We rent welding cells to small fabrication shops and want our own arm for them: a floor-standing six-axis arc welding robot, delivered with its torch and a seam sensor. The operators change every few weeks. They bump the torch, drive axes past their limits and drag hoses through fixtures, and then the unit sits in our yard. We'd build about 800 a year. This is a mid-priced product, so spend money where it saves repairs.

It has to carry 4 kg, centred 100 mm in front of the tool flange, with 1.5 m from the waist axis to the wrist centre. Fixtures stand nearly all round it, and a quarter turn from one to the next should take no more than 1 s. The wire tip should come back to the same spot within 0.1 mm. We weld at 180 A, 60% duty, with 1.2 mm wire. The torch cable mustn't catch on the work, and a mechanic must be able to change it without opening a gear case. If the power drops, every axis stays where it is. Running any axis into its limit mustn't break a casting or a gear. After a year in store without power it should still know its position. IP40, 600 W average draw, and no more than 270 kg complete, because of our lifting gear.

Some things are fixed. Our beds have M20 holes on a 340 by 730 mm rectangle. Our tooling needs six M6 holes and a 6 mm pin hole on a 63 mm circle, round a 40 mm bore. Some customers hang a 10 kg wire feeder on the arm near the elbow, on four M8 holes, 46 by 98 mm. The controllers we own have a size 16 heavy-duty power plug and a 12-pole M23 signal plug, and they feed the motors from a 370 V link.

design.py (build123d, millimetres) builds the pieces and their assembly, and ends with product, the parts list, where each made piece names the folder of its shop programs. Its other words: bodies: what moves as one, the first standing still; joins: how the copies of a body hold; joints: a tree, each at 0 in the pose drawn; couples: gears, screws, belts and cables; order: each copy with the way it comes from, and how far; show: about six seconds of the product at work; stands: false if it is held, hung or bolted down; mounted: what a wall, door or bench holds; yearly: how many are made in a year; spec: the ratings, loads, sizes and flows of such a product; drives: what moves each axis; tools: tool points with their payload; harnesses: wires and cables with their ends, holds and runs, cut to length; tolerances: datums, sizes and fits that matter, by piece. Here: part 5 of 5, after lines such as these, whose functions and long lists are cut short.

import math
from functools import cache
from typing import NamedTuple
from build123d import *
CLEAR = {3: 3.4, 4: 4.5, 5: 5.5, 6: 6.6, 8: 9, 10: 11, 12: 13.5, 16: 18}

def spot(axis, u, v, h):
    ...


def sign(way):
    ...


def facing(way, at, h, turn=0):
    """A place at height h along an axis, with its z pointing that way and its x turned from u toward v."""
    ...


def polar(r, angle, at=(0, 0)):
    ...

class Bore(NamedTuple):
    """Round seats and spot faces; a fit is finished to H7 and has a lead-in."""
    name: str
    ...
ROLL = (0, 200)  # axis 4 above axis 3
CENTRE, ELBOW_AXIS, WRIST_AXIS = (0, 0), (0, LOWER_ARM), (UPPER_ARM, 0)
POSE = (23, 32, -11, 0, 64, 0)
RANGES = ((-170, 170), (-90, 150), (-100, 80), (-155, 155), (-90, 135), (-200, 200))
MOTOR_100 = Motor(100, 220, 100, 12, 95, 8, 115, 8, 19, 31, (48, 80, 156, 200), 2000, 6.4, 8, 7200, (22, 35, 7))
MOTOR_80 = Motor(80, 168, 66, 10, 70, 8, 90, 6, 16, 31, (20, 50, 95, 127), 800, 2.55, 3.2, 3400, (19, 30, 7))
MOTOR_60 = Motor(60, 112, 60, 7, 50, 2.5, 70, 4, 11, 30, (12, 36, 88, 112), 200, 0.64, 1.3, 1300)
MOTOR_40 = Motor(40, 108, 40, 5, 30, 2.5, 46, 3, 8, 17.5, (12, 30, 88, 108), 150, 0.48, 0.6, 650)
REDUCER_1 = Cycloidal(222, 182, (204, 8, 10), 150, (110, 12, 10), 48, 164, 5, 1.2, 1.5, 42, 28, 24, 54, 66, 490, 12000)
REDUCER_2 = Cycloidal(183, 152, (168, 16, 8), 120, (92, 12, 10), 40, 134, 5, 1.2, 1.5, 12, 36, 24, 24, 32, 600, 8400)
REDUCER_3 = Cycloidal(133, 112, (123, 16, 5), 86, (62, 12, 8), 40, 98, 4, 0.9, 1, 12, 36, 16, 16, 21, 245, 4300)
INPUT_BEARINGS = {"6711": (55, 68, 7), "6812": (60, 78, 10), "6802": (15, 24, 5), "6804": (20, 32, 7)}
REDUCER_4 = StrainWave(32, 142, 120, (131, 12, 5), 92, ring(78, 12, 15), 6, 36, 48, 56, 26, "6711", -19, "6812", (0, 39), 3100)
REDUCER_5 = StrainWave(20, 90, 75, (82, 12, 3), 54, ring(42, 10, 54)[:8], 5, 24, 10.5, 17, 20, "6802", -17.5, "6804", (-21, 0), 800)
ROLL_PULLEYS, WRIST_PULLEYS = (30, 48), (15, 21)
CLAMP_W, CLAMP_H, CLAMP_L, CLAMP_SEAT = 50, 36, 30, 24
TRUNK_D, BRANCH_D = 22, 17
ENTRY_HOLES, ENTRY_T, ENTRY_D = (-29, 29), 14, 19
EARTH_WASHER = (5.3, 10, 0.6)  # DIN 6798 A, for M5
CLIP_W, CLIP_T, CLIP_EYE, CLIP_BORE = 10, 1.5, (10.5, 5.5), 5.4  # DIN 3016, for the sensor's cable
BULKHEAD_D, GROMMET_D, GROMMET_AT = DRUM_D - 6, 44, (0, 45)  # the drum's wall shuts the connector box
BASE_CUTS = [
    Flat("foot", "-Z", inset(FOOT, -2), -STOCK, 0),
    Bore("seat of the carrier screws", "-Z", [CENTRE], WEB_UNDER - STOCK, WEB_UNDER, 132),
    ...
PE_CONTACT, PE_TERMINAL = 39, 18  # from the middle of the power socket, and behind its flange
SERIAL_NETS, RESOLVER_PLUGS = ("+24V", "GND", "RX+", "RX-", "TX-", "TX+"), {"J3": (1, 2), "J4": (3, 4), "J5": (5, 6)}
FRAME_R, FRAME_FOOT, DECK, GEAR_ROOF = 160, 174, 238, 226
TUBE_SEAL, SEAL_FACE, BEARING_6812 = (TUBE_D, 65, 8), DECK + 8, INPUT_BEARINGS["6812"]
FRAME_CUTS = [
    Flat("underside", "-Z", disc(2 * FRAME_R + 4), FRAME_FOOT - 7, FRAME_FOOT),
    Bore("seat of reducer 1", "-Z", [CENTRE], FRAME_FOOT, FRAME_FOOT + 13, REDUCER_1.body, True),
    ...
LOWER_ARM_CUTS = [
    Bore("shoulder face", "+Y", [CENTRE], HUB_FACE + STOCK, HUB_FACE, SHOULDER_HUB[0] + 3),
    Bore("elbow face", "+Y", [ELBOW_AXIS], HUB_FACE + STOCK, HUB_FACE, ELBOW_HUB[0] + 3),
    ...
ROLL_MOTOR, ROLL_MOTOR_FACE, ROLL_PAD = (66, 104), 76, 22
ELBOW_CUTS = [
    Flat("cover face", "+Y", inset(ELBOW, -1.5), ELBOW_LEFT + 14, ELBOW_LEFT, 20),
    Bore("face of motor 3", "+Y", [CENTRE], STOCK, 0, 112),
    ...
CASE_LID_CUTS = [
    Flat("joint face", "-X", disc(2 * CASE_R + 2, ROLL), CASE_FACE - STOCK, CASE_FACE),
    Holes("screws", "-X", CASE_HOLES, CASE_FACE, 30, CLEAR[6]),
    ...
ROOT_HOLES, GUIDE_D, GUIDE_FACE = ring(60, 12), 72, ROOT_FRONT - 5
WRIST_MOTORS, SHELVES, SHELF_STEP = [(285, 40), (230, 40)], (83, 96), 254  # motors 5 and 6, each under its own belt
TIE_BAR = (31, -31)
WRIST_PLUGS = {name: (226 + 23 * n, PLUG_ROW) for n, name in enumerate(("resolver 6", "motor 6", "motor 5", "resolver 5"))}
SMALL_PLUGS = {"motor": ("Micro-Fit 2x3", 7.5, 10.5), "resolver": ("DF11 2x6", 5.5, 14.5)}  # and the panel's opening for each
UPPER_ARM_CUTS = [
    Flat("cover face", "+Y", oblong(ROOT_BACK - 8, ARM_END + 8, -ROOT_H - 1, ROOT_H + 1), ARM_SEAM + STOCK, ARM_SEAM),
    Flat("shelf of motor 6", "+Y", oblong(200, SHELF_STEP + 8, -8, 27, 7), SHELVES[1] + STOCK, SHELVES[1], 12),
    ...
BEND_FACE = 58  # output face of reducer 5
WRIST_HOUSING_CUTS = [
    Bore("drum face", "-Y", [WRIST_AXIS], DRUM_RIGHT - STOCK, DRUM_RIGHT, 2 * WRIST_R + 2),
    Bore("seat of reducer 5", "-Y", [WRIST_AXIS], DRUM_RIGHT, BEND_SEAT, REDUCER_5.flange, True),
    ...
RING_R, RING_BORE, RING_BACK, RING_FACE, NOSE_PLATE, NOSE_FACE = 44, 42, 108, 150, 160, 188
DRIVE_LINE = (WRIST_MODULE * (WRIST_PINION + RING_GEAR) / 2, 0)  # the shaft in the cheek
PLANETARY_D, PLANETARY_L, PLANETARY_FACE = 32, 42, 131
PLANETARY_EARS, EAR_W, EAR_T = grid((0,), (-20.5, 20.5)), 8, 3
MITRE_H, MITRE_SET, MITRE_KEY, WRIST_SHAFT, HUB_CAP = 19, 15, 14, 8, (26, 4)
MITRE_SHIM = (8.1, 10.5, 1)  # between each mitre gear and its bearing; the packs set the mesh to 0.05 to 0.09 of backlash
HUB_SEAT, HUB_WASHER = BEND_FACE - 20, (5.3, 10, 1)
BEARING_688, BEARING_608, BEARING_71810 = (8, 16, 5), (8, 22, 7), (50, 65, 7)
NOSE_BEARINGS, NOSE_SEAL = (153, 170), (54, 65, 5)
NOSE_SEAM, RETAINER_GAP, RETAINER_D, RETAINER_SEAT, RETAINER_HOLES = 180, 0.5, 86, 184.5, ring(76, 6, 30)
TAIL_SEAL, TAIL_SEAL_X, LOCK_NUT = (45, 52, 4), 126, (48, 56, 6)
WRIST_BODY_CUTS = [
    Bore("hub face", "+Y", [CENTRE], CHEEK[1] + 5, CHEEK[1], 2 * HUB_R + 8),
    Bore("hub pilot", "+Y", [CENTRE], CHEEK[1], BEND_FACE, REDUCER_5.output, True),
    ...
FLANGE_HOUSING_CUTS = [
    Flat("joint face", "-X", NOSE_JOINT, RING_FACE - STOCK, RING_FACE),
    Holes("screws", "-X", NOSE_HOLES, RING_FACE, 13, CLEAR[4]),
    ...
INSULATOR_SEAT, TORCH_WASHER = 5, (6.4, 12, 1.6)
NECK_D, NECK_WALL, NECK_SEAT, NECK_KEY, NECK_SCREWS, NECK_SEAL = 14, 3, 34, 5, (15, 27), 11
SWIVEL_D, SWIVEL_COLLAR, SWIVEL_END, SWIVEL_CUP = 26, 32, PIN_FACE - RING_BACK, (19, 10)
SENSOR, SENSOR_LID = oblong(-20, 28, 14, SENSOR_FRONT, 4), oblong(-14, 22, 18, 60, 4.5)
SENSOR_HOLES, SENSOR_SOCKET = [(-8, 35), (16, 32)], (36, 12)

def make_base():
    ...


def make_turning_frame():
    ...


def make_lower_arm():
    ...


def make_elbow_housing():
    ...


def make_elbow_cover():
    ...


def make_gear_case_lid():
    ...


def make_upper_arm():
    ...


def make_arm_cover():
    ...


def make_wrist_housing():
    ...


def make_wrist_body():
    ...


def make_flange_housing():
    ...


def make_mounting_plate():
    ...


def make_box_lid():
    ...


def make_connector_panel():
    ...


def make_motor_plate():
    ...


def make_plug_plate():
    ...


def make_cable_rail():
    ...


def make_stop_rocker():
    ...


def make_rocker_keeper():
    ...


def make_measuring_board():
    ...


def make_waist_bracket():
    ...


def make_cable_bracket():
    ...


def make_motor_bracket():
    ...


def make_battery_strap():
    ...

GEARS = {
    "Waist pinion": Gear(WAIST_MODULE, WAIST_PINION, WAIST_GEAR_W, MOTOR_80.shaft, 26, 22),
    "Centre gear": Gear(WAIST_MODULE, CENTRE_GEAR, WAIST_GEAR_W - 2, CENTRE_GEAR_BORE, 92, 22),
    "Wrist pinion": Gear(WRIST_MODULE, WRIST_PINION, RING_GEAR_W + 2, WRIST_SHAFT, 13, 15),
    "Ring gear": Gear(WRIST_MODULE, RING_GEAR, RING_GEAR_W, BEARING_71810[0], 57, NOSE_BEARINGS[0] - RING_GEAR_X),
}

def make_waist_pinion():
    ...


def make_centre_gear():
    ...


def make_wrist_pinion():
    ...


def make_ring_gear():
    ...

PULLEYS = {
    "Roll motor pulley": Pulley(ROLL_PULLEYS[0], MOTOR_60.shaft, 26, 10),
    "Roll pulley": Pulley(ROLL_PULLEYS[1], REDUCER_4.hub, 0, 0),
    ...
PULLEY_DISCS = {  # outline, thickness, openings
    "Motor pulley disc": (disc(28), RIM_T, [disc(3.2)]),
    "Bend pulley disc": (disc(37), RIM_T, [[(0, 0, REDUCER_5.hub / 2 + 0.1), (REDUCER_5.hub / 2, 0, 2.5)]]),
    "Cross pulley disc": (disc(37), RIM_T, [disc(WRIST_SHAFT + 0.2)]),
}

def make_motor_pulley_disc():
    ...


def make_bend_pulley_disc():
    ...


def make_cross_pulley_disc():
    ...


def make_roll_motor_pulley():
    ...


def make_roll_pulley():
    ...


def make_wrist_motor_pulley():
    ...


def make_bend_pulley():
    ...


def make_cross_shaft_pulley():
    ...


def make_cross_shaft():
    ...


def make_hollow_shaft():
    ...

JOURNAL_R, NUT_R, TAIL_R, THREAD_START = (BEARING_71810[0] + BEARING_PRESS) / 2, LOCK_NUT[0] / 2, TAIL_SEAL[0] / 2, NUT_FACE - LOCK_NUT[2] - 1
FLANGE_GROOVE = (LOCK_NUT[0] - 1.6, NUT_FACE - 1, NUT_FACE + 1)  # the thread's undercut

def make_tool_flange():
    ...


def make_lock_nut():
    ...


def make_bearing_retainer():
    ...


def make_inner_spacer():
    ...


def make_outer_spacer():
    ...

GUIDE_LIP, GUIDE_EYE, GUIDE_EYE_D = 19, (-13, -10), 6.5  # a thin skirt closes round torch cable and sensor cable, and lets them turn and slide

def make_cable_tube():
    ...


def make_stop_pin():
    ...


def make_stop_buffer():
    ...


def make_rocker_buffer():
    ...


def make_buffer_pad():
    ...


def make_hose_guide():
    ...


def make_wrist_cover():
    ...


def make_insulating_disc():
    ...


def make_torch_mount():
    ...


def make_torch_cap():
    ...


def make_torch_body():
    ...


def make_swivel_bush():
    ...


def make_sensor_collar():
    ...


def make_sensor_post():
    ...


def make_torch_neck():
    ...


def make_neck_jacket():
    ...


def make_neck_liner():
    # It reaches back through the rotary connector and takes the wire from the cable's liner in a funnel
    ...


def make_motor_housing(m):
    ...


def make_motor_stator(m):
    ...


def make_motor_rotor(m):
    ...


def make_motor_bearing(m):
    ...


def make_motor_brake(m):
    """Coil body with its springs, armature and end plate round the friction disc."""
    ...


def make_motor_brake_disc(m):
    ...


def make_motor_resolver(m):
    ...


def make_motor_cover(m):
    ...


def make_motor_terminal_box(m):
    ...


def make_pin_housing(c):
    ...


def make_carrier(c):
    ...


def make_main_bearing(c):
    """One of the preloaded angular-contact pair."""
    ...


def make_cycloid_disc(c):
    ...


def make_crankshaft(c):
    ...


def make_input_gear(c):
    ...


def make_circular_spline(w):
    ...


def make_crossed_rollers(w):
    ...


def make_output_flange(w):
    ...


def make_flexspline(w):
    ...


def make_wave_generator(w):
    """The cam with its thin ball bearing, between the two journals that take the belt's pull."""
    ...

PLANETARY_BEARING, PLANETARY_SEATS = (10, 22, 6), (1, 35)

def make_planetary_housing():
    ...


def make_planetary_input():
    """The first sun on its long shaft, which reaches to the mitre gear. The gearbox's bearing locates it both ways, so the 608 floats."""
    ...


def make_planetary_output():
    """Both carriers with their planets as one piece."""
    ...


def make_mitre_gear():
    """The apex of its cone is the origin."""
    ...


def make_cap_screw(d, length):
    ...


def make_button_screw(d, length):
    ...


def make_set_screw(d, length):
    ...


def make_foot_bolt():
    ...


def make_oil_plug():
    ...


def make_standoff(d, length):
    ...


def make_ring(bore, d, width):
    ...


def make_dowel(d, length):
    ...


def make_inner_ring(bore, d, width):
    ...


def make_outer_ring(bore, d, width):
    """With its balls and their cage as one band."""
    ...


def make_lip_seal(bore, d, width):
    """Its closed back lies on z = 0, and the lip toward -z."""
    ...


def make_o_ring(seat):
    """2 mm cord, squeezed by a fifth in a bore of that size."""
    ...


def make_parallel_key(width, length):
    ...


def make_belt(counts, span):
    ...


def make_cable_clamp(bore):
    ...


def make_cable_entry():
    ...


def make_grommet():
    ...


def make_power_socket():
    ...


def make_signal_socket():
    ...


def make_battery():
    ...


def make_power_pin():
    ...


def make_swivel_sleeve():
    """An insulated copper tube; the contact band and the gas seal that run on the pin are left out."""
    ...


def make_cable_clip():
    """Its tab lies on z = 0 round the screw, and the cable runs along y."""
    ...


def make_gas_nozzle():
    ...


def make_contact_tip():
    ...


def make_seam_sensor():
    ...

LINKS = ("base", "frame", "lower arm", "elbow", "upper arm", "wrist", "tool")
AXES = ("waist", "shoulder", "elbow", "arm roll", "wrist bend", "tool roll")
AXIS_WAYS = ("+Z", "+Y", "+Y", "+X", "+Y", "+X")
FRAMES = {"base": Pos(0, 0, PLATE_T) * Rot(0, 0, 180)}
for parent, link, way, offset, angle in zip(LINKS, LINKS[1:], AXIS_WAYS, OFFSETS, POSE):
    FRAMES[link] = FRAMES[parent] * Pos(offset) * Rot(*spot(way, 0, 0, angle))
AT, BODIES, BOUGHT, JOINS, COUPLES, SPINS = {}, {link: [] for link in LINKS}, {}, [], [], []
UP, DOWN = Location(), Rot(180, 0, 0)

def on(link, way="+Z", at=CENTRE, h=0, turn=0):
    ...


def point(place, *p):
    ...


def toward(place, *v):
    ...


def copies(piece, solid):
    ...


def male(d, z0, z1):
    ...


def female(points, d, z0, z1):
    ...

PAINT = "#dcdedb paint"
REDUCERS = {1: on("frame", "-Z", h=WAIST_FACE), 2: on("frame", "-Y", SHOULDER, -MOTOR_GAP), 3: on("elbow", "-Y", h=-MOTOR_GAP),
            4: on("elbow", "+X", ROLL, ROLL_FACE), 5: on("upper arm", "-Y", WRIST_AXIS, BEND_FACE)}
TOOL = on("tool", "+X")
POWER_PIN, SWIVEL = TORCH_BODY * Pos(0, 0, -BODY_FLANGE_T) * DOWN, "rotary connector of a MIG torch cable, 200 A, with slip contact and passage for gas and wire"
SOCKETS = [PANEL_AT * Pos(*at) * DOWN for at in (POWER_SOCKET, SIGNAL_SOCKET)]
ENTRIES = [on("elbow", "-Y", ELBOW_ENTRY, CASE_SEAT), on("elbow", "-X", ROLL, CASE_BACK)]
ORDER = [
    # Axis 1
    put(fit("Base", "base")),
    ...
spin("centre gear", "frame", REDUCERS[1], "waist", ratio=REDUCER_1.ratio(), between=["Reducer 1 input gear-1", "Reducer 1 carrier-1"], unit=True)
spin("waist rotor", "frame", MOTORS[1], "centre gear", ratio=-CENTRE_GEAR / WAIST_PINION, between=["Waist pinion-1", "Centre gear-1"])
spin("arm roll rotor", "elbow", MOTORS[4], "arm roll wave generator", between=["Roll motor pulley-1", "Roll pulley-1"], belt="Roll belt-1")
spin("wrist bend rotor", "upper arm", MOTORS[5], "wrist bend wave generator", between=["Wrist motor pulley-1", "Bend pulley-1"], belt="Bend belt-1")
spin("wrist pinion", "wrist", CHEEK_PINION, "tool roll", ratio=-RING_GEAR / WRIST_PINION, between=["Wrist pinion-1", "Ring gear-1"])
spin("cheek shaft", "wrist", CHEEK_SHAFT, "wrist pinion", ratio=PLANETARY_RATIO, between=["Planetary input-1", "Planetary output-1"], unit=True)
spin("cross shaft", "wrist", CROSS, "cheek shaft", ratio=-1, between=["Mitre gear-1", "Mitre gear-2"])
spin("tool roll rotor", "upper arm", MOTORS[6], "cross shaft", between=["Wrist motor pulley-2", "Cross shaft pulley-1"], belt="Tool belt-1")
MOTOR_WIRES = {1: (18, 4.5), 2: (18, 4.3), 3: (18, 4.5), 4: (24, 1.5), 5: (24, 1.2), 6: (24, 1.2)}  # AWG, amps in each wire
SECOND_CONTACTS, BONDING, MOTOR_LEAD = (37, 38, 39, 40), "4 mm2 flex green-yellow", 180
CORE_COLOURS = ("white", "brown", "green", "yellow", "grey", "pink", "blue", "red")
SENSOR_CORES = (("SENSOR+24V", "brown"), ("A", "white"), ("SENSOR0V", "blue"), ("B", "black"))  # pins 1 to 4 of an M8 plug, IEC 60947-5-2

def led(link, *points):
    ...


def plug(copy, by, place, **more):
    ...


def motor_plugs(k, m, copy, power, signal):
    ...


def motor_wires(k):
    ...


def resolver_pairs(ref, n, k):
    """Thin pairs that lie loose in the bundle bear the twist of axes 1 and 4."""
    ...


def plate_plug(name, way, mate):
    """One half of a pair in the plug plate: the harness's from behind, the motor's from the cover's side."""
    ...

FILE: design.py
def motor_lead(kind, k, *points):
    """A lead that motor 5 or 6 comes with."""
    name = f"{kind} {k}"
    root = {**motor_plugs(k, MOTOR_40, k - 4, "lead", "lead")[name], "pitch": 2 if kind == "motor" else 1}
    cores = {"wires": [[net, f"plug.{pin}", *rest] for pin, (net, _, *rest) in enumerate(motor_wires(k), 1)]} if kind == "motor" else {"cables": resolver_pairs("plug", 0, k)}
    return {"name": f"Lead of {name}", "after": "@connector panel", "ends": {name: root, "plug": plate_plug(name, "+Y", f"Arm.{name}")},
            "runs": [sleeved(name, MOTOR_LEAD, *led("upper arm", *points), "plug")], **cores}


def earth(n, out=(-1, 0, 0)):
    place = AT[f"Earth screw-{n}"]
    return {"on": f"Earth screw-{n}", "by": "ring M5", "at": point(place), "out": toward(place, *out), "row": toward(place)}


def held(copy):
    (x, z), along = ((0, ENTRY_T / 2), (0, 0, 1)) if "entry" in copy else (CLIP_EYE if "clip" in copy else (0, CLAMP_H / 2), (0, 1, 0))
    return {"by": copy, "at": point(AT[copy], x, 0, z), "along": toward(AT[copy], *along)}


def sleeved(*via):
    """In a closed sleeve of glass braid and silicone, which spatter doesn't melt."""
    return {"via": list(via), "cover": "sleeve"}


def branches(hold, k, link, lengths, apart, *points):
    """The power and the resolver lead of a motor, side by side."""
    beside = [tuple(Vector(p) + apart) for p in points]
    return sleeved(hold, lengths[0], *led(link, *points), f"motor {k}"), sleeved(hold, lengths[1], *led(link, *beside), f"resolver {k}")


HARNESSES = [
    {
        "name": "Arm", "after": "@connector panel",
        "ends": {
            "power": plug("Connector panel-1", "heavy-duty 40", SOCKETS[0] * Pos(0, 0, -12) * DOWN * Rot(0, 0, 90), drawn="Power socket-1", amps=16, fitted_in_place=True),
            **{ref: {"board": "Measuring board-1", "ref": ref, "keyed": "by length and label"} for ref in RESOLVER_PLUGS},
            **motor_plugs(1, MOTOR_80, 1, "M17 6", "M12 12"),
            **motor_plugs(2, MOTOR_100, 1, "M23 6", "M12 12"),
            **motor_plugs(3, MOTOR_80, 2, "M17 6", "M12 12"),
            **motor_plugs(4, MOTOR_60, 1, *(by for by, _, _ in SMALL_PLUGS.values())),
            **{name: plate_plug(name, "-Y", f"Lead of {name}.plug") for name in WRIST_PLUGS},
            "earth to arm": earth(8), "arm earth": earth(1), "earth to elbow": earth(2), "earth to upper arm": earth(3), "elbow earth": earth(4), "upper arm earth": earth(5),
        },
        "holds": {
            "base": held("Cable clamp 22-2"), "waist": held("Cable clamp 22-1"), "shoulder": held("Cable clamp 17-1"), "arm foot": held("Cable clamp 17-2"),
            "arm middle": held("Cable clamp 17-3"), "arm top": held("Cable clamp 17-4"), "elbow": held("Cable entry-1"),
            "root": {"tie": "Upper arm-1", "at": point(FRAMES["upper arm"], 282, *polar(11.3, 135, TIE_BAR)), "along": toward(REDUCERS[4])},
        },
        "runs": [
            sleeved("power", 210, *led("base", (-262, 76, 70), (-285, 20, 44)), "base"),  # loops that let the panel be drawn out
            sleeved("J3", 195, *led("base", (-262, -30, 95), (-275, -6, 60)), "base"),
            sleeved("J4", 205, *led("base", (-258, -62, 85), (-275, -20, 54)), "base"),
            sleeved("J5", 220, *led("base", (-258, -95, 75), (-275, -34, 50)), "base"),
            ["earth to arm", 115, *led("base", (-268, -32, 30)), "base"],
            sleeved("base", 578, *led("base", (-170, *GROMMET_AT), (-140, *GROMMET_AT), (-70, 0, 42), (-18, 0, 58), (0, 0, 105), (0, 0, 250)), "waist"),
            *branches("waist", 1, "frame", (405, 405), (0, -25, 0), (-20, 36, 468), (-66, 72, 440), (-94, 96, 310), (-72, 106, 256)),
            *branches("waist", 2, "frame", (315, 300), (-6, 0, 0), (18, 24, 468), (50, 58, 440), (82, 74, 388), (125, 72, 374)),
            sleeved("waist", 590, *led("frame", (-38, -10, 482), (-100, -36, 450), (-112, -70, 350), (-92, -135, 278), (-38, -182, 238), (18, -185, 238)), "shoulder"),
            sleeved("shoulder", 465, *led("frame", (45, -200, 400), (85, -250, 480), (160, -235, 550)), "arm foot"),
            sleeved("arm foot", 131, "arm middle", 284, "arm top"),
            ["arm foot", 68, "arm earth"],
            ["earth to elbow", 88, "arm middle"],
            ["earth to upper arm", 70, "arm middle"],
            sleeved("arm top", 285, *led("lower arm", (40, -190, 680), (22, -150, 725)), "elbow"),
            *branches("elbow", 3, "elbow", (145, 160), (10, 0, 0), (6, -15, 105), (-6, 16, 62)),
            *branches("elbow", 4, "elbow", (145, 176), (10, 28, 8), (26, 25, 142)),
            ["elbow", 190, *led("elbow", (22, -18, 104), (26, 14, 74), (34, 44, 54), (55, 66, 38)), "elbow earth"],
            sleeved("elbow", 434, *led("elbow", (18, -20, 124), (44, 0, 120), (68, 4, 138), (74, 4, 170), (98, 4, 191)), *led("upper arm", (190, 8, -8)), "root"),
            *(sleeved("root", length, *led("upper arm", (306, 16, -30), (300, 10 + 4 * n, -50), *([(x + 18, 18 + 4 * n, z)] if n < 3 else []), (x, 46, z)), name)
              for n, ((name, (x, z)), length) in enumerate(zip(WRIST_PLUGS.items(), (175, 140, 120, 115)))),
            ["root", 110, *led("upper arm", (310, 40, -18), (312, 80, -22)), "upper arm earth"],
        ],
        "wires": [*(wire for k in MOTOR_WIRES for wire in motor_wires(k)), *(["PE", f"earth to {link}.1", f"{link} earth.1", BONDING] for link in ("arm", "elbow", "upper arm"))],
        "cables": [pair for ref, axes in RESOLVER_PLUGS.items() for n, k in enumerate(axes) for pair in resolver_pairs(ref, n, k)],
    },
    motor_lead("resolver", 6, (257, 40, 42), (254, 58, 12), (230, 76, -10), (226, 100, -26)),
    motor_lead("motor", 6, (257, 30, 28), (255, 46, 4), (249, 76, -12), (249, 102, -28)),
    motor_lead("motor", 5, (312, 24, 28), (300, 46, 6), (274, 76, -12), (272, 102, -28)),
    motor_lead("resolver", 5, (313, 34, 42), (310, 56, 12), (296, 76, -10), (295, 100, -26)),
    {
        "name": "Main earth", "after": "@connector panel",
        "ends": {"socket": plug("Power socket-1", "ferrule", SOCKETS[0] * Pos(-PE_CONTACT, 0, -PE_TERMINAL) * DOWN), "base": earth(7)},
        "runs": [["socket", 265, *led("base", (-288, 32, 78), (-272, -20, 112), (-285, -74, 50)), "base"]],
        "wires": [["PE", "socket.1", "base.1", BONDING]],
    },
    {
        "name": "Panel earth", "after": "@connector panel",
        "ends": {"base": earth(6), "panel": earth(9, (0, -1, 0))},
        "runs": [["base", 365, *led("base", (-275, -105, 50), (-255, -90, 120), (-260, 20, 125), (-305, 76, 92)), "panel"]],
        "wires": [["PE", "base.1", "panel.1", "1.5 mm2 green-yellow"]],
    },
    {
        "name": "Serial line", "after": "Battery strap-1",
        "ends": {"socket": plug("Connector panel-1", "M23 12", SOCKETS[1] * Pos(0, 0, -10) * DOWN, drawn="Signal socket-1"), "J1": {"board": "Measuring board-1", "ref": "J1"}},
        "runs": [{"via": ["socket", 160, *led("base", (-292, 85, 116), (-290, 20, 112)), "J1"], "cover": "twisted"}],
        "wires": [[net, f"socket.{pin}", f"J1.{pin}", f"AWG24 {colour}", 0.3 if pin < 3 else 0.05] for pin, (net, colour) in enumerate(zip(SERIAL_NETS, ("red", "black", *CORE_COLOURS)), 1)],
    },
    {
        "name": "Backup cell", "after": "Battery strap-1",
        "ends": {"cell": plug("Battery-1", "lead", AT["Battery-1"] * DOWN, pitch=2), "J2": {"board": "Measuring board-1", "ref": "J2"}},
        "runs": [{"via": ["cell", 75, *led("base", (-320, 5, 105), (-303, 0, 82)), "J2"], "cover": "twisted"}],
        "wires": [["VBAT", "cell.1", "J2.1", "AWG26 red", 0.01], ["GND", "cell.2", "J2.2", "AWG26 black", 0.01]],
    },

    {
        "name": "Torch",
        "ends": {
            "feeder": {"by": "open", "body": "elbow", "at": point(ENTRIES[1], 0, 0, 30), "out": toward(ENTRIES[1] * DOWN)},
            "torch": plug("Swivel sleeve-1", "fitting", POWER_PIN * Pos(0, 0, SWIVEL_END - SWIVEL_CUP[1])),
            "sensor": plug("Seam sensor-1", "M8 4", AT["Seam sensor-1"] * facing("-X", SENSOR_SOCKET, SENSOR[0][0] - SENSOR[0][2], 90), exit=toward(TOOL * DOWN)),
        },
        "holds": {"entry": held("Cable entry-2"), "beam": held("Cable clip-1"), "collar": held("Cable clip-2")},
        "runs": [
            sleeved("feeder", 23, "entry"),
            sleeved("entry", 810, *led("upper arm", (100, -5, 4), (190, -5, 4), (GUIDE_FACE - 15, 0, 0), (GUIDE_FACE + 15, 0, 0), (540, -70, -14), (660, -64, -24)),
                    *led("wrist", (50, -16, -8)), "torch"),
            sleeved("entry", 522, *led("upper arm", (100, -10, -12), (190, -10, -12), (GUIDE_FACE - 15, *GUIDE_EYE), (GUIDE_FACE + 15, *GUIDE_EYE), (410, 10, -22), (480, 38, 4)), "beam"),
            sleeved("beam", 580, *led("upper arm", (620, 20, 10), (700, -20, 10)), *led("wrist", (60, -36, 30), (130, -46, 32), (215, -45, 42)), "collar"),
            sleeved("collar", 50, "sensor"),
        ],
        "wires": [["WELD", "feeder.1", "torch.1", "10 mm2 flex silicone black", 35] for _ in range(4)],
        "cables": [{"kind": "PU hose for shielding gas", "d": 5, "from": "feeder", "to": "torch"}, {"kind": "PTFE liner hose for welding wire", "d": 4, "from": "feeder", "to": "torch"},
                   {"kind": "4x0.14 screened robot cable", "d": 4.4, "from": "feeder", "to": "sensor",
                    "cores": [[net, str(pin + 1), str(pin), colour, 0.2] for pin, (net, colour) in enumerate(SENSOR_CORES, 1)]}],
    },
]

SEAM = [
    (-12.2, -7.9, 11.1, 8, -4, -15.6), (-24.4, -9.7, 14, 13.8, -3, -30.3), (-35.4, -7, 10.8, 16.2, 0.6, -41.9),
    (-36.6, -5.9, 9.7, 19.9, 5.5, -94.1), (-37.4, -4.7, 8.5, 19.6, 10.1, -144.7), (-39.7, -19.6, 27.4, 19.6, 7, -148.1), (-42.7, -34.2, 43, 19.1, 6.9, -151.1),
]
SHOW = [*({"move": dict(zip(AXES, angles)), "seconds": 0.55, "steady": True} for angles in SEAM),
        *({"move": dict(zip(AXES, angles)), "seconds": 1.2} for angles in ((10, -35, 5, -60, -30, 60), (0, 0, 0, 0, 0, 0)))]
MADE = {
    "Mounting plate": ("mild steel S235", "#6b4630 paint"),
    "Base": ("cast iron", PAINT),
    **dict.fromkeys(("Turning frame", "Lower arm"), ("ductile iron", PAINT)),
    **dict.fromkeys(("Elbow housing", "Elbow cover", "Gear case lid", "Upper arm", "Arm cover", "Wrist housing", "Wrist body", "Flange housing"), ("aluminium A356", PAINT)),
    **dict.fromkeys(("Connector panel", "Waist bracket", "Cable bracket", "Cable rail"), ("mild steel S235", PAINT)),
    "Box lid": ("steel DC01", PAINT),
    "Motor bracket": ("mild steel S235", "zinc steel"),
    **dict.fromkeys(("Motor plate", "Battery strap", "Rocker keeper", *PULLEY_DISCS), ("steel DC01", "zinc steel")),
    **dict.fromkeys(GEARS, ("case-hardening steel 16MnCr5", "steel")),
    **dict.fromkeys((*PULLEYS, "Sensor collar", "Sensor post"), ("aluminium 6061-T6", "aluminium")),
    **dict.fromkeys(("Hollow shaft", "Cross shaft", "Stop pin", "Lock nut"), ("alloy steel 42CrMo4", "blackened steel")),
    "Tool flange": ("alloy steel 42CrMo4", "nickel"),
    **dict.fromkeys(("Inner spacer", "Outer spacer"), ("steel C45", "steel")),
    "Cable tube": ("steel C45", "blackened steel"),
    "Stop rocker": ("wear steel 450 HB", "blackened steel"),
    **dict.fromkeys(("Stop buffer", "Rocker buffer"), ("TPU", "black rubber")),
    **dict.fromkeys(("Buffer pad", "Hose guide"), ("rubber NBR", "black rubber")),
    "Wrist cover": ("aluminium 6061-T6", PAINT),
    "Measuring board": ("FR4", "green plastic"),
    "Insulating disc": ("phenolic laminate", "black plastic"),
    "Torch mount": ("aluminium 6061-T6", "#5b8fcc anodised"),
    "Torch cap": ("phenolic laminate", "black plastic"),
    "Torch body": ("brass C360", "brass"),
    "Torch neck": ("copper", "copper"),
    "Bearing retainer": ("aluminium 6061-T6", PAINT),
    "Plug plate": ("steel DC01", "zinc steel"),
    "Swivel bush": ("rubber NBR", "black rubber"),
}
THREADS = {"Tool flange": [male(LOCK_NUT[0], THREAD_START, FLANGE_GROOVE[1])], "Lock nut": female([CENTRE], LOCK_NUT[0], 0, LOCK_NUT[2])}

DRIVES = [  # motor, its copy, rated and peak N m at the joint, degrees a second
    (MOTOR_80, 1, 270, 800, 130), (MOTOR_100, 1, 600, 1400, 140), (MOTOR_80, 2, 240, 600, 140),
    (MOTOR_60, 1, 36, 105, 320), (MOTOR_40, 1, 25, 56, 380), (MOTOR_40, 2, 10, 20, 460),
]

DOWELLED = {"Base": BASE_CUTS, "Turning frame": FRAME_CUTS, "Lower arm": LOWER_ARM_CUTS, "Elbow housing": ELBOW_CUTS, "Gear case lid": CASE_LID_CUTS,
            "Upper arm": UPPER_ARM_CUTS, "Wrist housing": WRIST_HOUSING_CUTS, "Wrist body": WRIST_BODY_CUTS, "Flange housing": FLANGE_HOUSING_CUTS}
PIN_ZONES = {"dowels": 0.025, "shaft dowel": 0.1, "wrist dowels": 0.12, "arm dowel": 0.12, "hub dowel": 0.12, "foot dowel": 0.1, "zero pin": 0.06, "zero pins": 0.06}
# The bores that set the gears' centres from their datum bores, and the floors that place the cheek's mitre gear and the flange's bearings
GEAR_ZONES = {"bearing of the centre gear": 0.04, "spigot of motor 1": 0.05, "hub pilot": 0.03, "shaft tunnel": 0.05, "pinion bearing": 0.02}
FLOORS = {"Wrist body": [spot("X", DRIVE_LINE[0] + 3, PLANETARY_EARS[1][1], PLANETARY_FACE - EAR_T), spot("Y", 0, 16, BEND_FACE)],
          "Flange housing": [spot("X", 0, BEARING_71810[1] / 2 - 1, NOSE_BEARINGS[0]), spot("X", -38, 0, NOSE_SEAM)]}
DATUMS = {"Turning frame": [(0, 140, FRAME_FOOT), (0, REDUCER_1.body / 2, FRAME_FOOT + 6)],
          "Wrist body": [spot("X", -40, 0, RING_FACE), spot("X", DRIVE_LINE[0] + PLANETARY_D / 2, 0, PLANETARY_FACE - 20)],
          "Flange housing": [spot("X", -40, 0, RING_FACE), spot("X", 0, BEARING_71810[1] / 2, NOSE_BEARINGS[1])]}


def located(cuts):
    zones = {**PIN_ZONES, **GEAR_ZONES}

    def middle(cut):
        return (cut.top + cut.floor) / 2 if isinstance(cut, Bore) else cut.top - sign(cut.way) * cut.depth / 2

    return [{"at": spot(cut.way, *at, middle(cut)), "d": cut.d, "size": "H7", "position": zones[cut.name]} for cut in cuts if cut.name in zones for at in cut.points]


TOLERANCES = {piece: {"general": "ISO 2768-mK", **({"datums": DATUMS[piece]} if piece in DATUMS else {}),
                      "features": [*located(cuts), *({"at": at, "place": 0.05} for at in FLOORS.get(piece, ()))]} for piece, cuts in DOWELLED.items()}

if __name__ == "__main__":
    assembly = Compound(children=[
        AT["Base-1"] * make_base(),  # Base-1
        AT["Cable tube-1"] * make_cable_tube(),  # Cable tube-1
        AT["O-ring 92-1"] * make_o_ring(92),  # O-ring 92-1
        AT["Stop rocker-1"] * make_stop_rocker(),  # Stop rocker-1
        *copies("Rocker buffer", make_rocker_buffer()),  # Rocker buffer
        AT["Rocker keeper-1"] * make_rocker_keeper(),  # Rocker keeper-1
        *copies("Button screw M6x12, thread lock", make_button_screw(6, 12)),  # Button screw M6x12, thread lock
        AT["Turning frame-1"] * make_turning_frame(),  # Turning frame-1
        AT["Lip seal 48x65x8-1"] * make_lip_seal(48, 65, 8),  # Lip seal 48x65x8-1
        AT["Reducer 1 pin housing-1"] * make_pin_housing(REDUCER_1),  # Reducer 1 pin housing-1
        AT["Reducer 1 carrier-1"] * make_carrier(REDUCER_1),  # Reducer 1 carrier-1
        *copies("Reducer 1 main bearing", make_main_bearing(REDUCER_1)),  # Reducer 1 main bearing
        AT["Reducer 1 lip seal-1"] * make_lip_seal(REDUCER_1.output, REDUCER_1.output + 16, 8),  # Reducer 1 lip seal-1
        *copies("Reducer 1 crankshaft", make_crankshaft(REDUCER_1)),  # Reducer 1 crankshaft
        *copies("Reducer 1 cycloid disc", make_cycloid_disc(REDUCER_1)),  # Reducer 1 cycloid disc
        AT["Reducer 1 input gear-1"] * make_input_gear(REDUCER_1),  # Reducer 1 input gear-1
        AT["O-ring 182-1"] * make_o_ring(182),  # O-ring 182-1
        *copies("Dowel 6x12", make_dowel(6, 12)),  # Dowel 6x12
        AT["Centre gear-1"] * make_centre_gear(),  # Centre gear-1
        AT["Bearing 6812 outer ring-1"] * make_outer_ring(*BEARING_6812),  # Bearing 6812 outer ring-1
        AT["Bearing 6812 inner ring-1"] * make_inner_ring(*BEARING_6812),  # Bearing 6812 inner ring-1
        *copies("Cap screw M10x35", make_cap_screw(10, 35)),  # Cap screw M10x35
        AT["Dowel 20x50-1"] * make_dowel(20, 50),  # Dowel 20x50-1
        *copies("Oil plug", make_oil_plug()),  # Oil plug
        AT["Mounting plate-1"] * make_mounting_plate(),  # Mounting plate-1
        *copies("Dowel 12x24", make_dowel(12, 24)),  # Dowel 12x24
        *copies("Foot washer", make_ring(17, 30, 3)),  # Foot washer
        *copies("Foot bolt", make_foot_bolt()),  # Foot bolt
        AT["Waist bracket-1"] * make_waist_bracket(),  # Waist bracket-1
        AT["Cable bracket-1"] * make_cable_bracket(),  # Cable bracket-1
        *copies("Standoff 6x25", make_standoff(6, 25)),  # Standoff 6x25
        *copies("Cable clamp 22", make_cable_clamp(TRUNK_D)),  # Cable clamp 22
        *copies("Cap screw M6x30, thread lock", make_cap_screw(6, 30)),  # Cap screw M6x30, thread lock
        *copies("Motor 80 housing", make_motor_housing(MOTOR_80)),  # Motor 80 housing
        *copies("Motor 80 stator", make_motor_stator(MOTOR_80)),  # Motor 80 stator
        *copies("Motor 80 rotor", make_motor_rotor(MOTOR_80)),  # Motor 80 rotor
        *copies("Motor 80 bearing", make_motor_bearing(MOTOR_80)),  # Motor 80 bearing
        *copies("Motor 80 brake", make_motor_brake(MOTOR_80)),  # Motor 80 brake
        *copies("Motor 80 brake disc", make_motor_brake_disc(MOTOR_80)),  # Motor 80 brake disc
        *copies("Motor 80 resolver", make_motor_resolver(MOTOR_80)),  # Motor 80 resolver
        *copies("Motor 80 cover", make_motor_cover(MOTOR_80)),  # Motor 80 cover
        *copies("Motor 80 terminal box", make_motor_terminal_box(MOTOR_80)),  # Motor 80 terminal box
        *copies("Motor 80 lip seal", make_lip_seal(*MOTOR_80.seal)),  # Motor 80 lip seal
        *copies("O-ring 70", make_o_ring(70)),  # O-ring 70
        AT["Waist pinion-1"] * make_waist_pinion(),  # Waist pinion-1
        AT["End washer-1"] * make_ring(CLEAR[5], 24, 2),  # End washer-1
        *copies("Button screw M5x12, thread lock", make_button_screw(5, 12)),  # Button screw M5x12, thread lock
        *copies("Cap screw M6x20, thread lock", make_cap_screw(6, 20)),  # Cap screw M6x20, thread lock
        AT["Reducer 2 pin housing-1"] * make_pin_housing(REDUCER_2),  # Reducer 2 pin housing-1
        AT["Reducer 2 carrier-1"] * make_carrier(REDUCER_2),  # Reducer 2 carrier-1
        *copies("Reducer 2 main bearing", make_main_bearing(REDUCER_2)),  # Reducer 2 main bearing
        AT["Reducer 2 lip seal-1"] * make_lip_seal(REDUCER_2.output, REDUCER_2.output + 16, 8),  # Reducer 2 lip seal-1
        *copies("Reducer 2 crankshaft", make_crankshaft(REDUCER_2)),  # Reducer 2 crankshaft
        *copies("Reducer 2 cycloid disc", make_cycloid_disc(REDUCER_2)),  # Reducer 2 cycloid disc
        AT["O-ring 152-1"] * make_o_ring(152),  # O-ring 152-1
        *copies("Cap screw M8x35", make_cap_screw(8, 35)),  # Cap screw M8x35
        AT["Motor 100 housing-1"] * make_motor_housing(MOTOR_100),  # Motor 100 housing-1
        AT["Motor 100 stator-1"] * make_motor_stator(MOTOR_100),  # Motor 100 stator-1
        AT["Motor 100 rotor-1"] * make_motor_rotor(MOTOR_100),  # Motor 100 rotor-1
        *copies("Motor 100 bearing", make_motor_bearing(MOTOR_100)),  # Motor 100 bearing
        AT["Motor 100 brake-1"] * make_motor_brake(MOTOR_100),  # Motor 100 brake-1
        AT["Motor 100 brake disc-1"] * make_motor_brake_disc(MOTOR_100),  # Motor 100 brake disc-1
        AT["Motor 100 resolver-1"] * make_motor_resolver(MOTOR_100),  # Motor 100 resolver-1
        AT["Motor 100 cover-1"] * make_motor_cover(MOTOR_100),  # Motor 100 cover-1
        AT["Motor 100 terminal box-1"] * make_motor_terminal_box(MOTOR_100),  # Motor 100 terminal box-1
        AT["Motor 100 lip seal-1"] * make_lip_seal(*MOTOR_100.seal),  # Motor 100 lip seal-1
        AT["O-ring 95-1"] * make_o_ring(95),  # O-ring 95-1
        AT["Reducer 2 input gear-1"] * make_input_gear(REDUCER_2),  # Reducer 2 input gear-1
        *copies("Cap screw M5x20, thread lock", make_cap_screw(5, 20)),  # Cap screw M5x20, thread lock
        *copies("Cap screw M8x25", make_cap_screw(8, 25)),  # Cap screw M8x25
        *copies("Stop pin", make_stop_pin()),  # Stop pin
        *copies("Stop buffer", make_stop_buffer()),  # Stop buffer
        *copies("Cap screw M8x70, thread lock", make_cap_screw(8, 70)),  # Cap screw M8x70, thread lock
        AT["Lower arm-1"] * make_lower_arm(),  # Lower arm-1
        *copies("Buffer pad", make_buffer_pad()),  # Buffer pad
        AT["Elbow housing-1"] * make_elbow_housing(),  # Elbow housing-1
        AT["Reducer 3 pin housing-1"] * make_pin_housing(REDUCER_3),  # Reducer 3 pin housing-1
        AT["Reducer 3 carrier-1"] * make_carrier(REDUCER_3),  # Reducer 3 carrier-1
        *copies("Reducer 3 main bearing", make_main_bearing(REDUCER_3)),  # Reducer 3 main bearing
        AT["Reducer 3 lip seal-1"] * make_lip_seal(REDUCER_3.output, REDUCER_3.output + 16, 8),  # Reducer 3 lip seal-1
        *copies("Reducer 3 crankshaft", make_crankshaft(REDUCER_3)),  # Reducer 3 crankshaft
        *copies("Reducer 3 cycloid disc", make_cycloid_disc(REDUCER_3)),  # Reducer 3 cycloid disc
        AT["O-ring 112-1"] * make_o_ring(112),  # O-ring 112-1
        *copies("Cap screw M5x30", make_cap_screw(5, 30)),  # Cap screw M5x30
        AT["Reducer 3 input gear-1"] * make_input_gear(REDUCER_3),  # Reducer 3 input gear-1
        *copies("Cap screw M6x20", make_cap_screw(6, 20)),  # Cap screw M6x20
        AT["Reducer 4 circular spline-1"] * make_circular_spline(REDUCER_4),  # Reducer 4 circular spline-1
        AT["Reducer 4 crossed roller bearing-1"] * make_crossed_rollers(REDUCER_4),  # Reducer 4 crossed roller bearing-1
        AT["Reducer 4 lip seal-1"] * make_lip_seal(REDUCER_4.output, REDUCER_4.output + 10, 3),  # Reducer 4 lip seal-1
        AT["Reducer 4 output flange-1"] * make_output_flange(REDUCER_4),  # Reducer 4 output flange-1
        AT["Reducer 4 flexspline-1"] * make_flexspline(REDUCER_4),  # Reducer 4 flexspline-1
        AT["Reducer 4 wave generator-1"] * make_wave_generator(REDUCER_4),  # Reducer 4 wave generator-1
        AT["Reducer 4 bearing 6711 outer ring-1"] * make_outer_ring(*INPUT_BEARINGS["6711"]),  # Reducer 4 bearing 6711 outer ring-1
        AT["Reducer 4 bearing 6711 inner ring-1"] * make_inner_ring(*INPUT_BEARINGS["6711"]),  # Reducer 4 bearing 6711 inner ring-1
        AT["Reducer 4 bearing 6812 outer ring-1"] * make_outer_ring(*INPUT_BEARINGS["6812"]),  # Reducer 4 bearing 6812 outer ring-1
        AT["Reducer 4 bearing 6812 inner ring-1"] * make_inner_ring(*INPUT_BEARINGS["6812"]),  # Reducer 4 bearing 6812 inner ring-1
        AT["Roll pulley-1"] * make_roll_pulley(),  # Roll pulley-1
        *copies("Set screw M4x4, thread lock", make_set_screw(4, 4)),  # Set screw M4x4, thread lock
        AT["Motor 60 housing-1"] * make_motor_housing(MOTOR_60),  # Motor 60 housing-1
        AT["Motor 60 stator-1"] * make_motor_stator(MOTOR_60),  # Motor 60 stator-1
        AT["Motor 60 rotor-1"] * make_motor_rotor(MOTOR_60),  # Motor 60 rotor-1
        *copies("Motor 60 bearing", make_motor_bearing(MOTOR_60)),  # Motor 60 bearing
        AT["Motor 60 brake-1"] * make_motor_brake(MOTOR_60),  # Motor 60 brake-1
        AT["Motor 60 brake disc-1"] * make_motor_brake_disc(MOTOR_60),  # Motor 60 brake disc-1
        AT["Motor 60 resolver-1"] * make_motor_resolver(MOTOR_60),  # Motor 60 resolver-1
        AT["Motor 60 cover-1"] * make_motor_cover(MOTOR_60),  # Motor 60 cover-1
        AT["Motor 60 terminal box-1"] * make_motor_terminal_box(MOTOR_60),  # Motor 60 terminal box-1
        AT["Motor bracket-1"] * make_motor_bracket(),  # Motor bracket-1
        *copies("Cap screw M4x12, thread lock", make_cap_screw(4, 12)),  # Cap screw M4x12, thread lock
        AT["Roll motor pulley-1"] * make_roll_motor_pulley(),  # Roll motor pulley-1
        AT["Roll belt-1"] * make_belt(ROLL_PULLEYS, math.dist(ROLL_MOTOR, ROLL)),  # Roll belt-1
        *copies("Dowel 4x10", make_dowel(4, 10)),  # Dowel 4x10
        AT["Hollow shaft-1"] * make_hollow_shaft(),  # Hollow shaft-1
        *copies("Cap screw M6x25", make_cap_screw(6, 25)),  # Cap screw M6x25
        AT["Gear case lid-1"] * make_gear_case_lid(),  # Gear case lid-1
        AT["Lip seal 100x120x10-1"] * make_lip_seal(100, 120, 10),  # Lip seal 100x120x10-1
        *copies("Cable entry", make_cable_entry()),  # Cable entry
        AT["Upper arm-1"] * make_upper_arm(),  # Upper arm-1
        AT["Hose guide-1"] * make_hose_guide(),  # Hose guide-1
        AT["Wrist housing-1"] * make_wrist_housing(),  # Wrist housing-1
        AT["Reducer 5 circular spline-1"] * make_circular_spline(REDUCER_5),  # Reducer 5 circular spline-1
        AT["Reducer 5 crossed roller bearing-1"] * make_crossed_rollers(REDUCER_5),  # Reducer 5 crossed roller bearing-1
        AT["Reducer 5 lip seal-1"] * make_lip_seal(REDUCER_5.output, REDUCER_5.output + 10, 3),  # Reducer 5 lip seal-1
        AT["Reducer 5 output flange-1"] * make_output_flange(REDUCER_5),  # Reducer 5 output flange-1
        AT["Reducer 5 flexspline-1"] * make_flexspline(REDUCER_5),  # Reducer 5 flexspline-1
        AT["Reducer 5 wave generator-1"] * make_wave_generator(REDUCER_5),  # Reducer 5 wave generator-1
        AT["Reducer 5 bearing 6802 outer ring-1"] * make_outer_ring(*INPUT_BEARINGS["6802"]),  # Reducer 5 bearing 6802 outer ring-1
        AT["Reducer 5 bearing 6802 inner ring-1"] * make_inner_ring(*INPUT_BEARINGS["6802"]),  # Reducer 5 bearing 6802 inner ring-1
        AT["Reducer 5 bearing 6804 outer ring-1"] * make_outer_ring(*INPUT_BEARINGS["6804"]),  # Reducer 5 bearing 6804 outer ring-1
        AT["Reducer 5 bearing 6804 inner ring-1"] * make_inner_ring(*INPUT_BEARINGS["6804"]),  # Reducer 5 bearing 6804 inner ring-1
        AT["Bend pulley disc-1"] * make_bend_pulley_disc(),  # Bend pulley disc-1
        AT["Bend pulley-1"] * make_bend_pulley(),  # Bend pulley-1
        *copies("Cap screw M3x20", make_cap_screw(3, 20)),  # Cap screw M3x20
        AT["Cross shaft-1"] * make_cross_shaft(),  # Cross shaft-1
        *copies("Bearing 688 outer ring", make_outer_ring(*BEARING_688)),  # Bearing 688 outer ring
        *copies("Bearing 688 inner ring", make_inner_ring(*BEARING_688)),  # Bearing 688 inner ring
        *copies("Parallel key 2x8", make_parallel_key(2, 8)),  # Parallel key 2x8
        *copies("Mitre shims", make_ring(*MITRE_SHIM)),  # Mitre shims
        *copies("Mitre gear", make_mitre_gear()),  # Mitre gear
        *copies("Set screw M3x3, thread lock", make_set_screw(3, 3)),  # Set screw M3x3, thread lock
        AT["Cross pulley disc-1"] * make_cross_pulley_disc(),  # Cross pulley disc-1
        AT["Cross shaft pulley-1"] * make_cross_shaft_pulley(),  # Cross shaft pulley-1
        AT["Wrist body-1"] * make_wrist_body(),  # Wrist body-1
        AT["Planetary housing-1"] * make_planetary_housing(),  # Planetary housing-1
        AT["Planetary input-1"] * make_planetary_input(),  # Planetary input-1
        AT["Planetary output-1"] * make_planetary_output(),  # Planetary output-1
        *copies("Planetary bearing outer ring", make_outer_ring(*PLANETARY_BEARING)),  # Planetary bearing outer ring
        *copies("Planetary bearing inner ring", make_inner_ring(*PLANETARY_BEARING)),  # Planetary bearing inner ring
        AT["Bearing 608 outer ring-1"] * make_outer_ring(*BEARING_608),  # Bearing 608 outer ring-1
        AT["Bearing 608 inner ring-1"] * make_inner_ring(*BEARING_608),  # Bearing 608 inner ring-1
        AT["Wrist pinion-1"] * make_wrist_pinion(),  # Wrist pinion-1
        *copies("Cap screw M3x10, thread lock", make_cap_screw(3, 10)),  # Cap screw M3x10, thread lock
        AT["Lip seal 45x52x4-1"] * make_lip_seal(*TAIL_SEAL),  # Lip seal 45x52x4-1
        AT["Flange housing-1"] * make_flange_housing(),  # Flange housing-1
        *copies("Bearing 71810 outer ring", make_outer_ring(*BEARING_71810)),  # Bearing 71810 outer ring
        *copies("Bearing 71810 inner ring", make_inner_ring(*BEARING_71810)),  # Bearing 71810 inner ring
        AT["Outer spacer-1"] * make_outer_spacer(),  # Outer spacer-1
        AT["Inner spacer-1"] * make_inner_spacer(),  # Inner spacer-1
        AT["Bearing retainer-1"] * make_bearing_retainer(),  # Bearing retainer-1
        AT["Lip seal 54x65x5-1"] * make_lip_seal(54, 65, 5),  # Lip seal 54x65x5-1
        AT["Tool flange-1"] * make_tool_flange(),  # Tool flange-1
        AT["Parallel key 4x8-1"] * make_parallel_key(4, 8),  # Parallel key 4x8-1
        AT["Ring gear-1"] * make_ring_gear(),  # Ring gear-1
        AT["Lock nut-1"] * make_lock_nut(),  # Lock nut-1
        *copies("Cap screw M4x20", make_cap_screw(4, 20)),  # Cap screw M4x20
        *copies("Button screw M5x6, thread lock", make_button_screw(5, 6)),  # Button screw M5x6, thread lock
        *copies("Hub washer", make_ring(*HUB_WASHER)),  # Hub washer
        *copies("Cap screw M5x30, thread lock", make_cap_screw(5, 30)),  # Cap screw M5x30, thread lock
        AT["Hub cap-1"] * make_ring(0, *HUB_CAP),  # Hub cap-1
        *copies("Motor 40 housing", make_motor_housing(MOTOR_40)),  # Motor 40 housing
        *copies("Motor 40 stator", make_motor_stator(MOTOR_40)),  # Motor 40 stator
        *copies("Motor 40 rotor", make_motor_rotor(MOTOR_40)),  # Motor 40 rotor
        *copies("Motor 40 bearing", make_motor_bearing(MOTOR_40)),  # Motor 40 bearing
        *copies("Motor 40 brake", make_motor_brake(MOTOR_40)),  # Motor 40 brake
        *copies("Motor 40 brake disc", make_motor_brake_disc(MOTOR_40)),  # Motor 40 brake disc
        *copies("Motor 40 resolver", make_motor_resolver(MOTOR_40)),  # Motor 40 resolver
        *copies("Motor 40 cover", make_motor_cover(MOTOR_40)),  # Motor 40 cover
        *copies("Motor 40 terminal box", make_motor_terminal_box(MOTOR_40)),  # Motor 40 terminal box
        *copies("Motor plate", make_motor_plate()),  # Motor plate
        *copies("Cap screw M3x8, thread lock", make_cap_screw(3, 8)),  # Cap screw M3x8, thread lock
        *copies("Wrist motor pulley", make_wrist_motor_pulley()),  # Wrist motor pulley
        *copies("Motor pulley disc", make_motor_pulley_disc()),  # Motor pulley disc
        *copies("Button screw M3x8, thread lock", make_button_screw(3, 8)),  # Button screw M3x8, thread lock
        AT["Bend belt-1"] * make_belt(WRIST_PULLEYS, math.dist(WRIST_MOTORS[0], WRIST_AXIS)),  # Bend belt-1

        AT["Tool belt-1"] * make_belt(WRIST_PULLEYS, math.dist(WRIST_MOTORS[1], WRIST_AXIS)),  # Tool belt-1
        AT["Plug plate-1"] * make_plug_plate(),  # Plug plate-1
        AT["Wrist cover-1"] * make_wrist_cover(),  # Wrist cover-1
        *copies("Button screw M4x10, thread lock", make_button_screw(4, 10)),  # Button screw M4x10, thread lock
        *copies("Cable clamp 17", make_cable_clamp(BRANCH_D)),  # Cable clamp 17
        AT["Cable rail-1"] * make_cable_rail(),  # Cable rail-1
        *copies("Button screw M6x16, thread lock", make_button_screw(6, 16)),  # Button screw M6x16, thread lock
        *copies("Earth washer", make_ring(*EARTH_WASHER)),  # Earth washer
        *copies("Earth screw", make_cap_screw(5, 8)),  # Earth screw
        AT["Connector panel-1"] * make_connector_panel(),  # Connector panel-1
        AT["Power socket-1"] * make_power_socket(),  # Power socket-1
        *copies("Cap screw M4x8", make_cap_screw(4, 8)),  # Cap screw M4x8
        AT["Signal socket-1"] * make_signal_socket(),  # Signal socket-1
        *copies("Cap screw M3x8", make_cap_screw(3, 8)),  # Cap screw M3x8
        *copies("Standoff 3x10", make_standoff(3, 10)),  # Standoff 3x10
        AT["Measuring board-1"] * make_measuring_board(),  # Measuring board-1
        AT["Battery-1"] * make_battery(),  # Battery-1
        AT["Battery strap-1"] * make_battery_strap(),  # Battery strap-1
        *copies("Cap screw M3x5, thread lock", make_cap_screw(3, 5)),  # Cap screw M3x5, thread lock
        AT["Grommet-1"] * make_grommet(),  # Grommet-1
        AT["Insulating disc-1"] * make_insulating_disc(),  # Insulating disc-1
        *copies("Torch washer", make_ring(*TORCH_WASHER)),  # Torch washer
        *copies("Cap screw M6x16", make_cap_screw(6, 16)),  # Cap screw M6x16
        AT["Torch mount-1"] * make_torch_mount(),  # Torch mount-1
        AT["Torch body-1"] * make_torch_body(),  # Torch body-1
        AT["Dowel 4x8-1"] * make_dowel(4, 8),  # Dowel 4x8-1
        AT["O-ring 11-1"] * make_o_ring(11),  # O-ring 11-1
        AT["Torch cap-1"] * make_torch_cap(),  # Torch cap-1
        *copies("Cap screw M5x70", make_cap_screw(5, 70)),  # Cap screw M5x70
        AT["Seam sensor-1"] * make_seam_sensor(),  # Seam sensor-1
        *copies("Sensor post", make_sensor_post()),  # Sensor post
        AT["Sensor collar-1"] * make_sensor_collar(),  # Sensor collar-1
        *copies("Cap screw M5x60", make_cap_screw(5, 60)),  # Cap screw M5x60
        AT["Set screw M6x20, thread lock-1"] * make_set_screw(6, 20),  # Set screw M6x20, thread lock-1
        AT["Set screw M6x16, thread lock-1"] * make_set_screw(6, 16),  # Set screw M6x16, thread lock-1
        AT["Torch neck-1"] * make_torch_neck(),  # Torch neck-1
        AT["Neck jacket-1"] * make_neck_jacket(),  # Neck jacket-1
        AT["Neck liner-1"] * make_neck_liner(),  # Neck liner-1
        *copies("Set screw M6x8, thread lock", make_set_screw(6, 8)),  # Set screw M6x8, thread lock
        AT["Contact tip-1"] * make_contact_tip(),  # Contact tip-1
        AT["Gas nozzle-1"] * make_gas_nozzle(),  # Gas nozzle-1
        AT["Power pin-1"] * make_power_pin(),  # Power pin-1
        AT["Swivel sleeve-1"] * make_swivel_sleeve(),  # Swivel sleeve-1
        AT["O-ring 14-1"] * make_o_ring(NECK_D),  # O-ring 14-1
        AT["Swivel bush-1"] * make_swivel_bush(),  # Swivel bush-1
        *copies("Cable clip", make_cable_clip()),  # Cable clip
        AT["Arm cover-1"] * make_arm_cover(),  # Arm cover-1
        AT["Elbow cover-1"] * make_elbow_cover(),  # Elbow cover-1
        *copies("Cap screw M5x16", make_cap_screw(5, 16)),  # Cap screw M5x16
        AT["Box lid-1"] * make_box_lid(),  # Box lid-1
    ])

product = {
    "name": "Six-axis arc welding robot arm",
    "yearly": 800,
    "pieces": {**{name: {"folder": name.lower().replace(" ", "_"), "material": material, "finish": finish, **({"threads": THREADS[name]} if name in THREADS else {})}
                  for name, (material, finish) in MADE.items()}, **BOUGHT},
    "bodies": BODIES,
    "joins": JOINS,
    "joints": [{"name": name, "type": "hinge", "on": parent, "moves": link, "at": point(FRAMES[link]), "axis": toward(on(link, way)), "range": [low - angle, high - angle]}
               for name, parent, link, way, angle, (low, high) in zip(AXES, LINKS, LINKS[1:], AXIS_WAYS, POSE, RANGES)] + SPINS,
    "couples": COUPLES,
    "drives": [{"joint": name, "by": [f"Motor {m.side} stator-{n}", f"Motor {m.side} rotor-{n}"], "rated": rated, "peak": peak, "speed": speed, "brake": True,
                **({"with": "wrist bend"} if name == "tool roll" else {})} for name, (m, n, rated, peak, speed) in zip(AXES, DRIVES)],
    "tools": [{"on": "Tool flange-1", "at": point(TOOL), "payload_kg": 4}],
    "harnesses": HARNESSES,
    "tolerances": TOLERANCES,
    "order": ORDER,
    "show": SHOW,
    "stands": False,
    "mounted": ["Mounting plate-1"],
    # 171 kg of robot; the plate (53 kg) and the torch with its sensor (2 kg) are estimates
    "spec": {"grams": 226000, "watts": 600, "ip": 40, "mates": [["Tool flange-1", "PCD 63"]]},
}
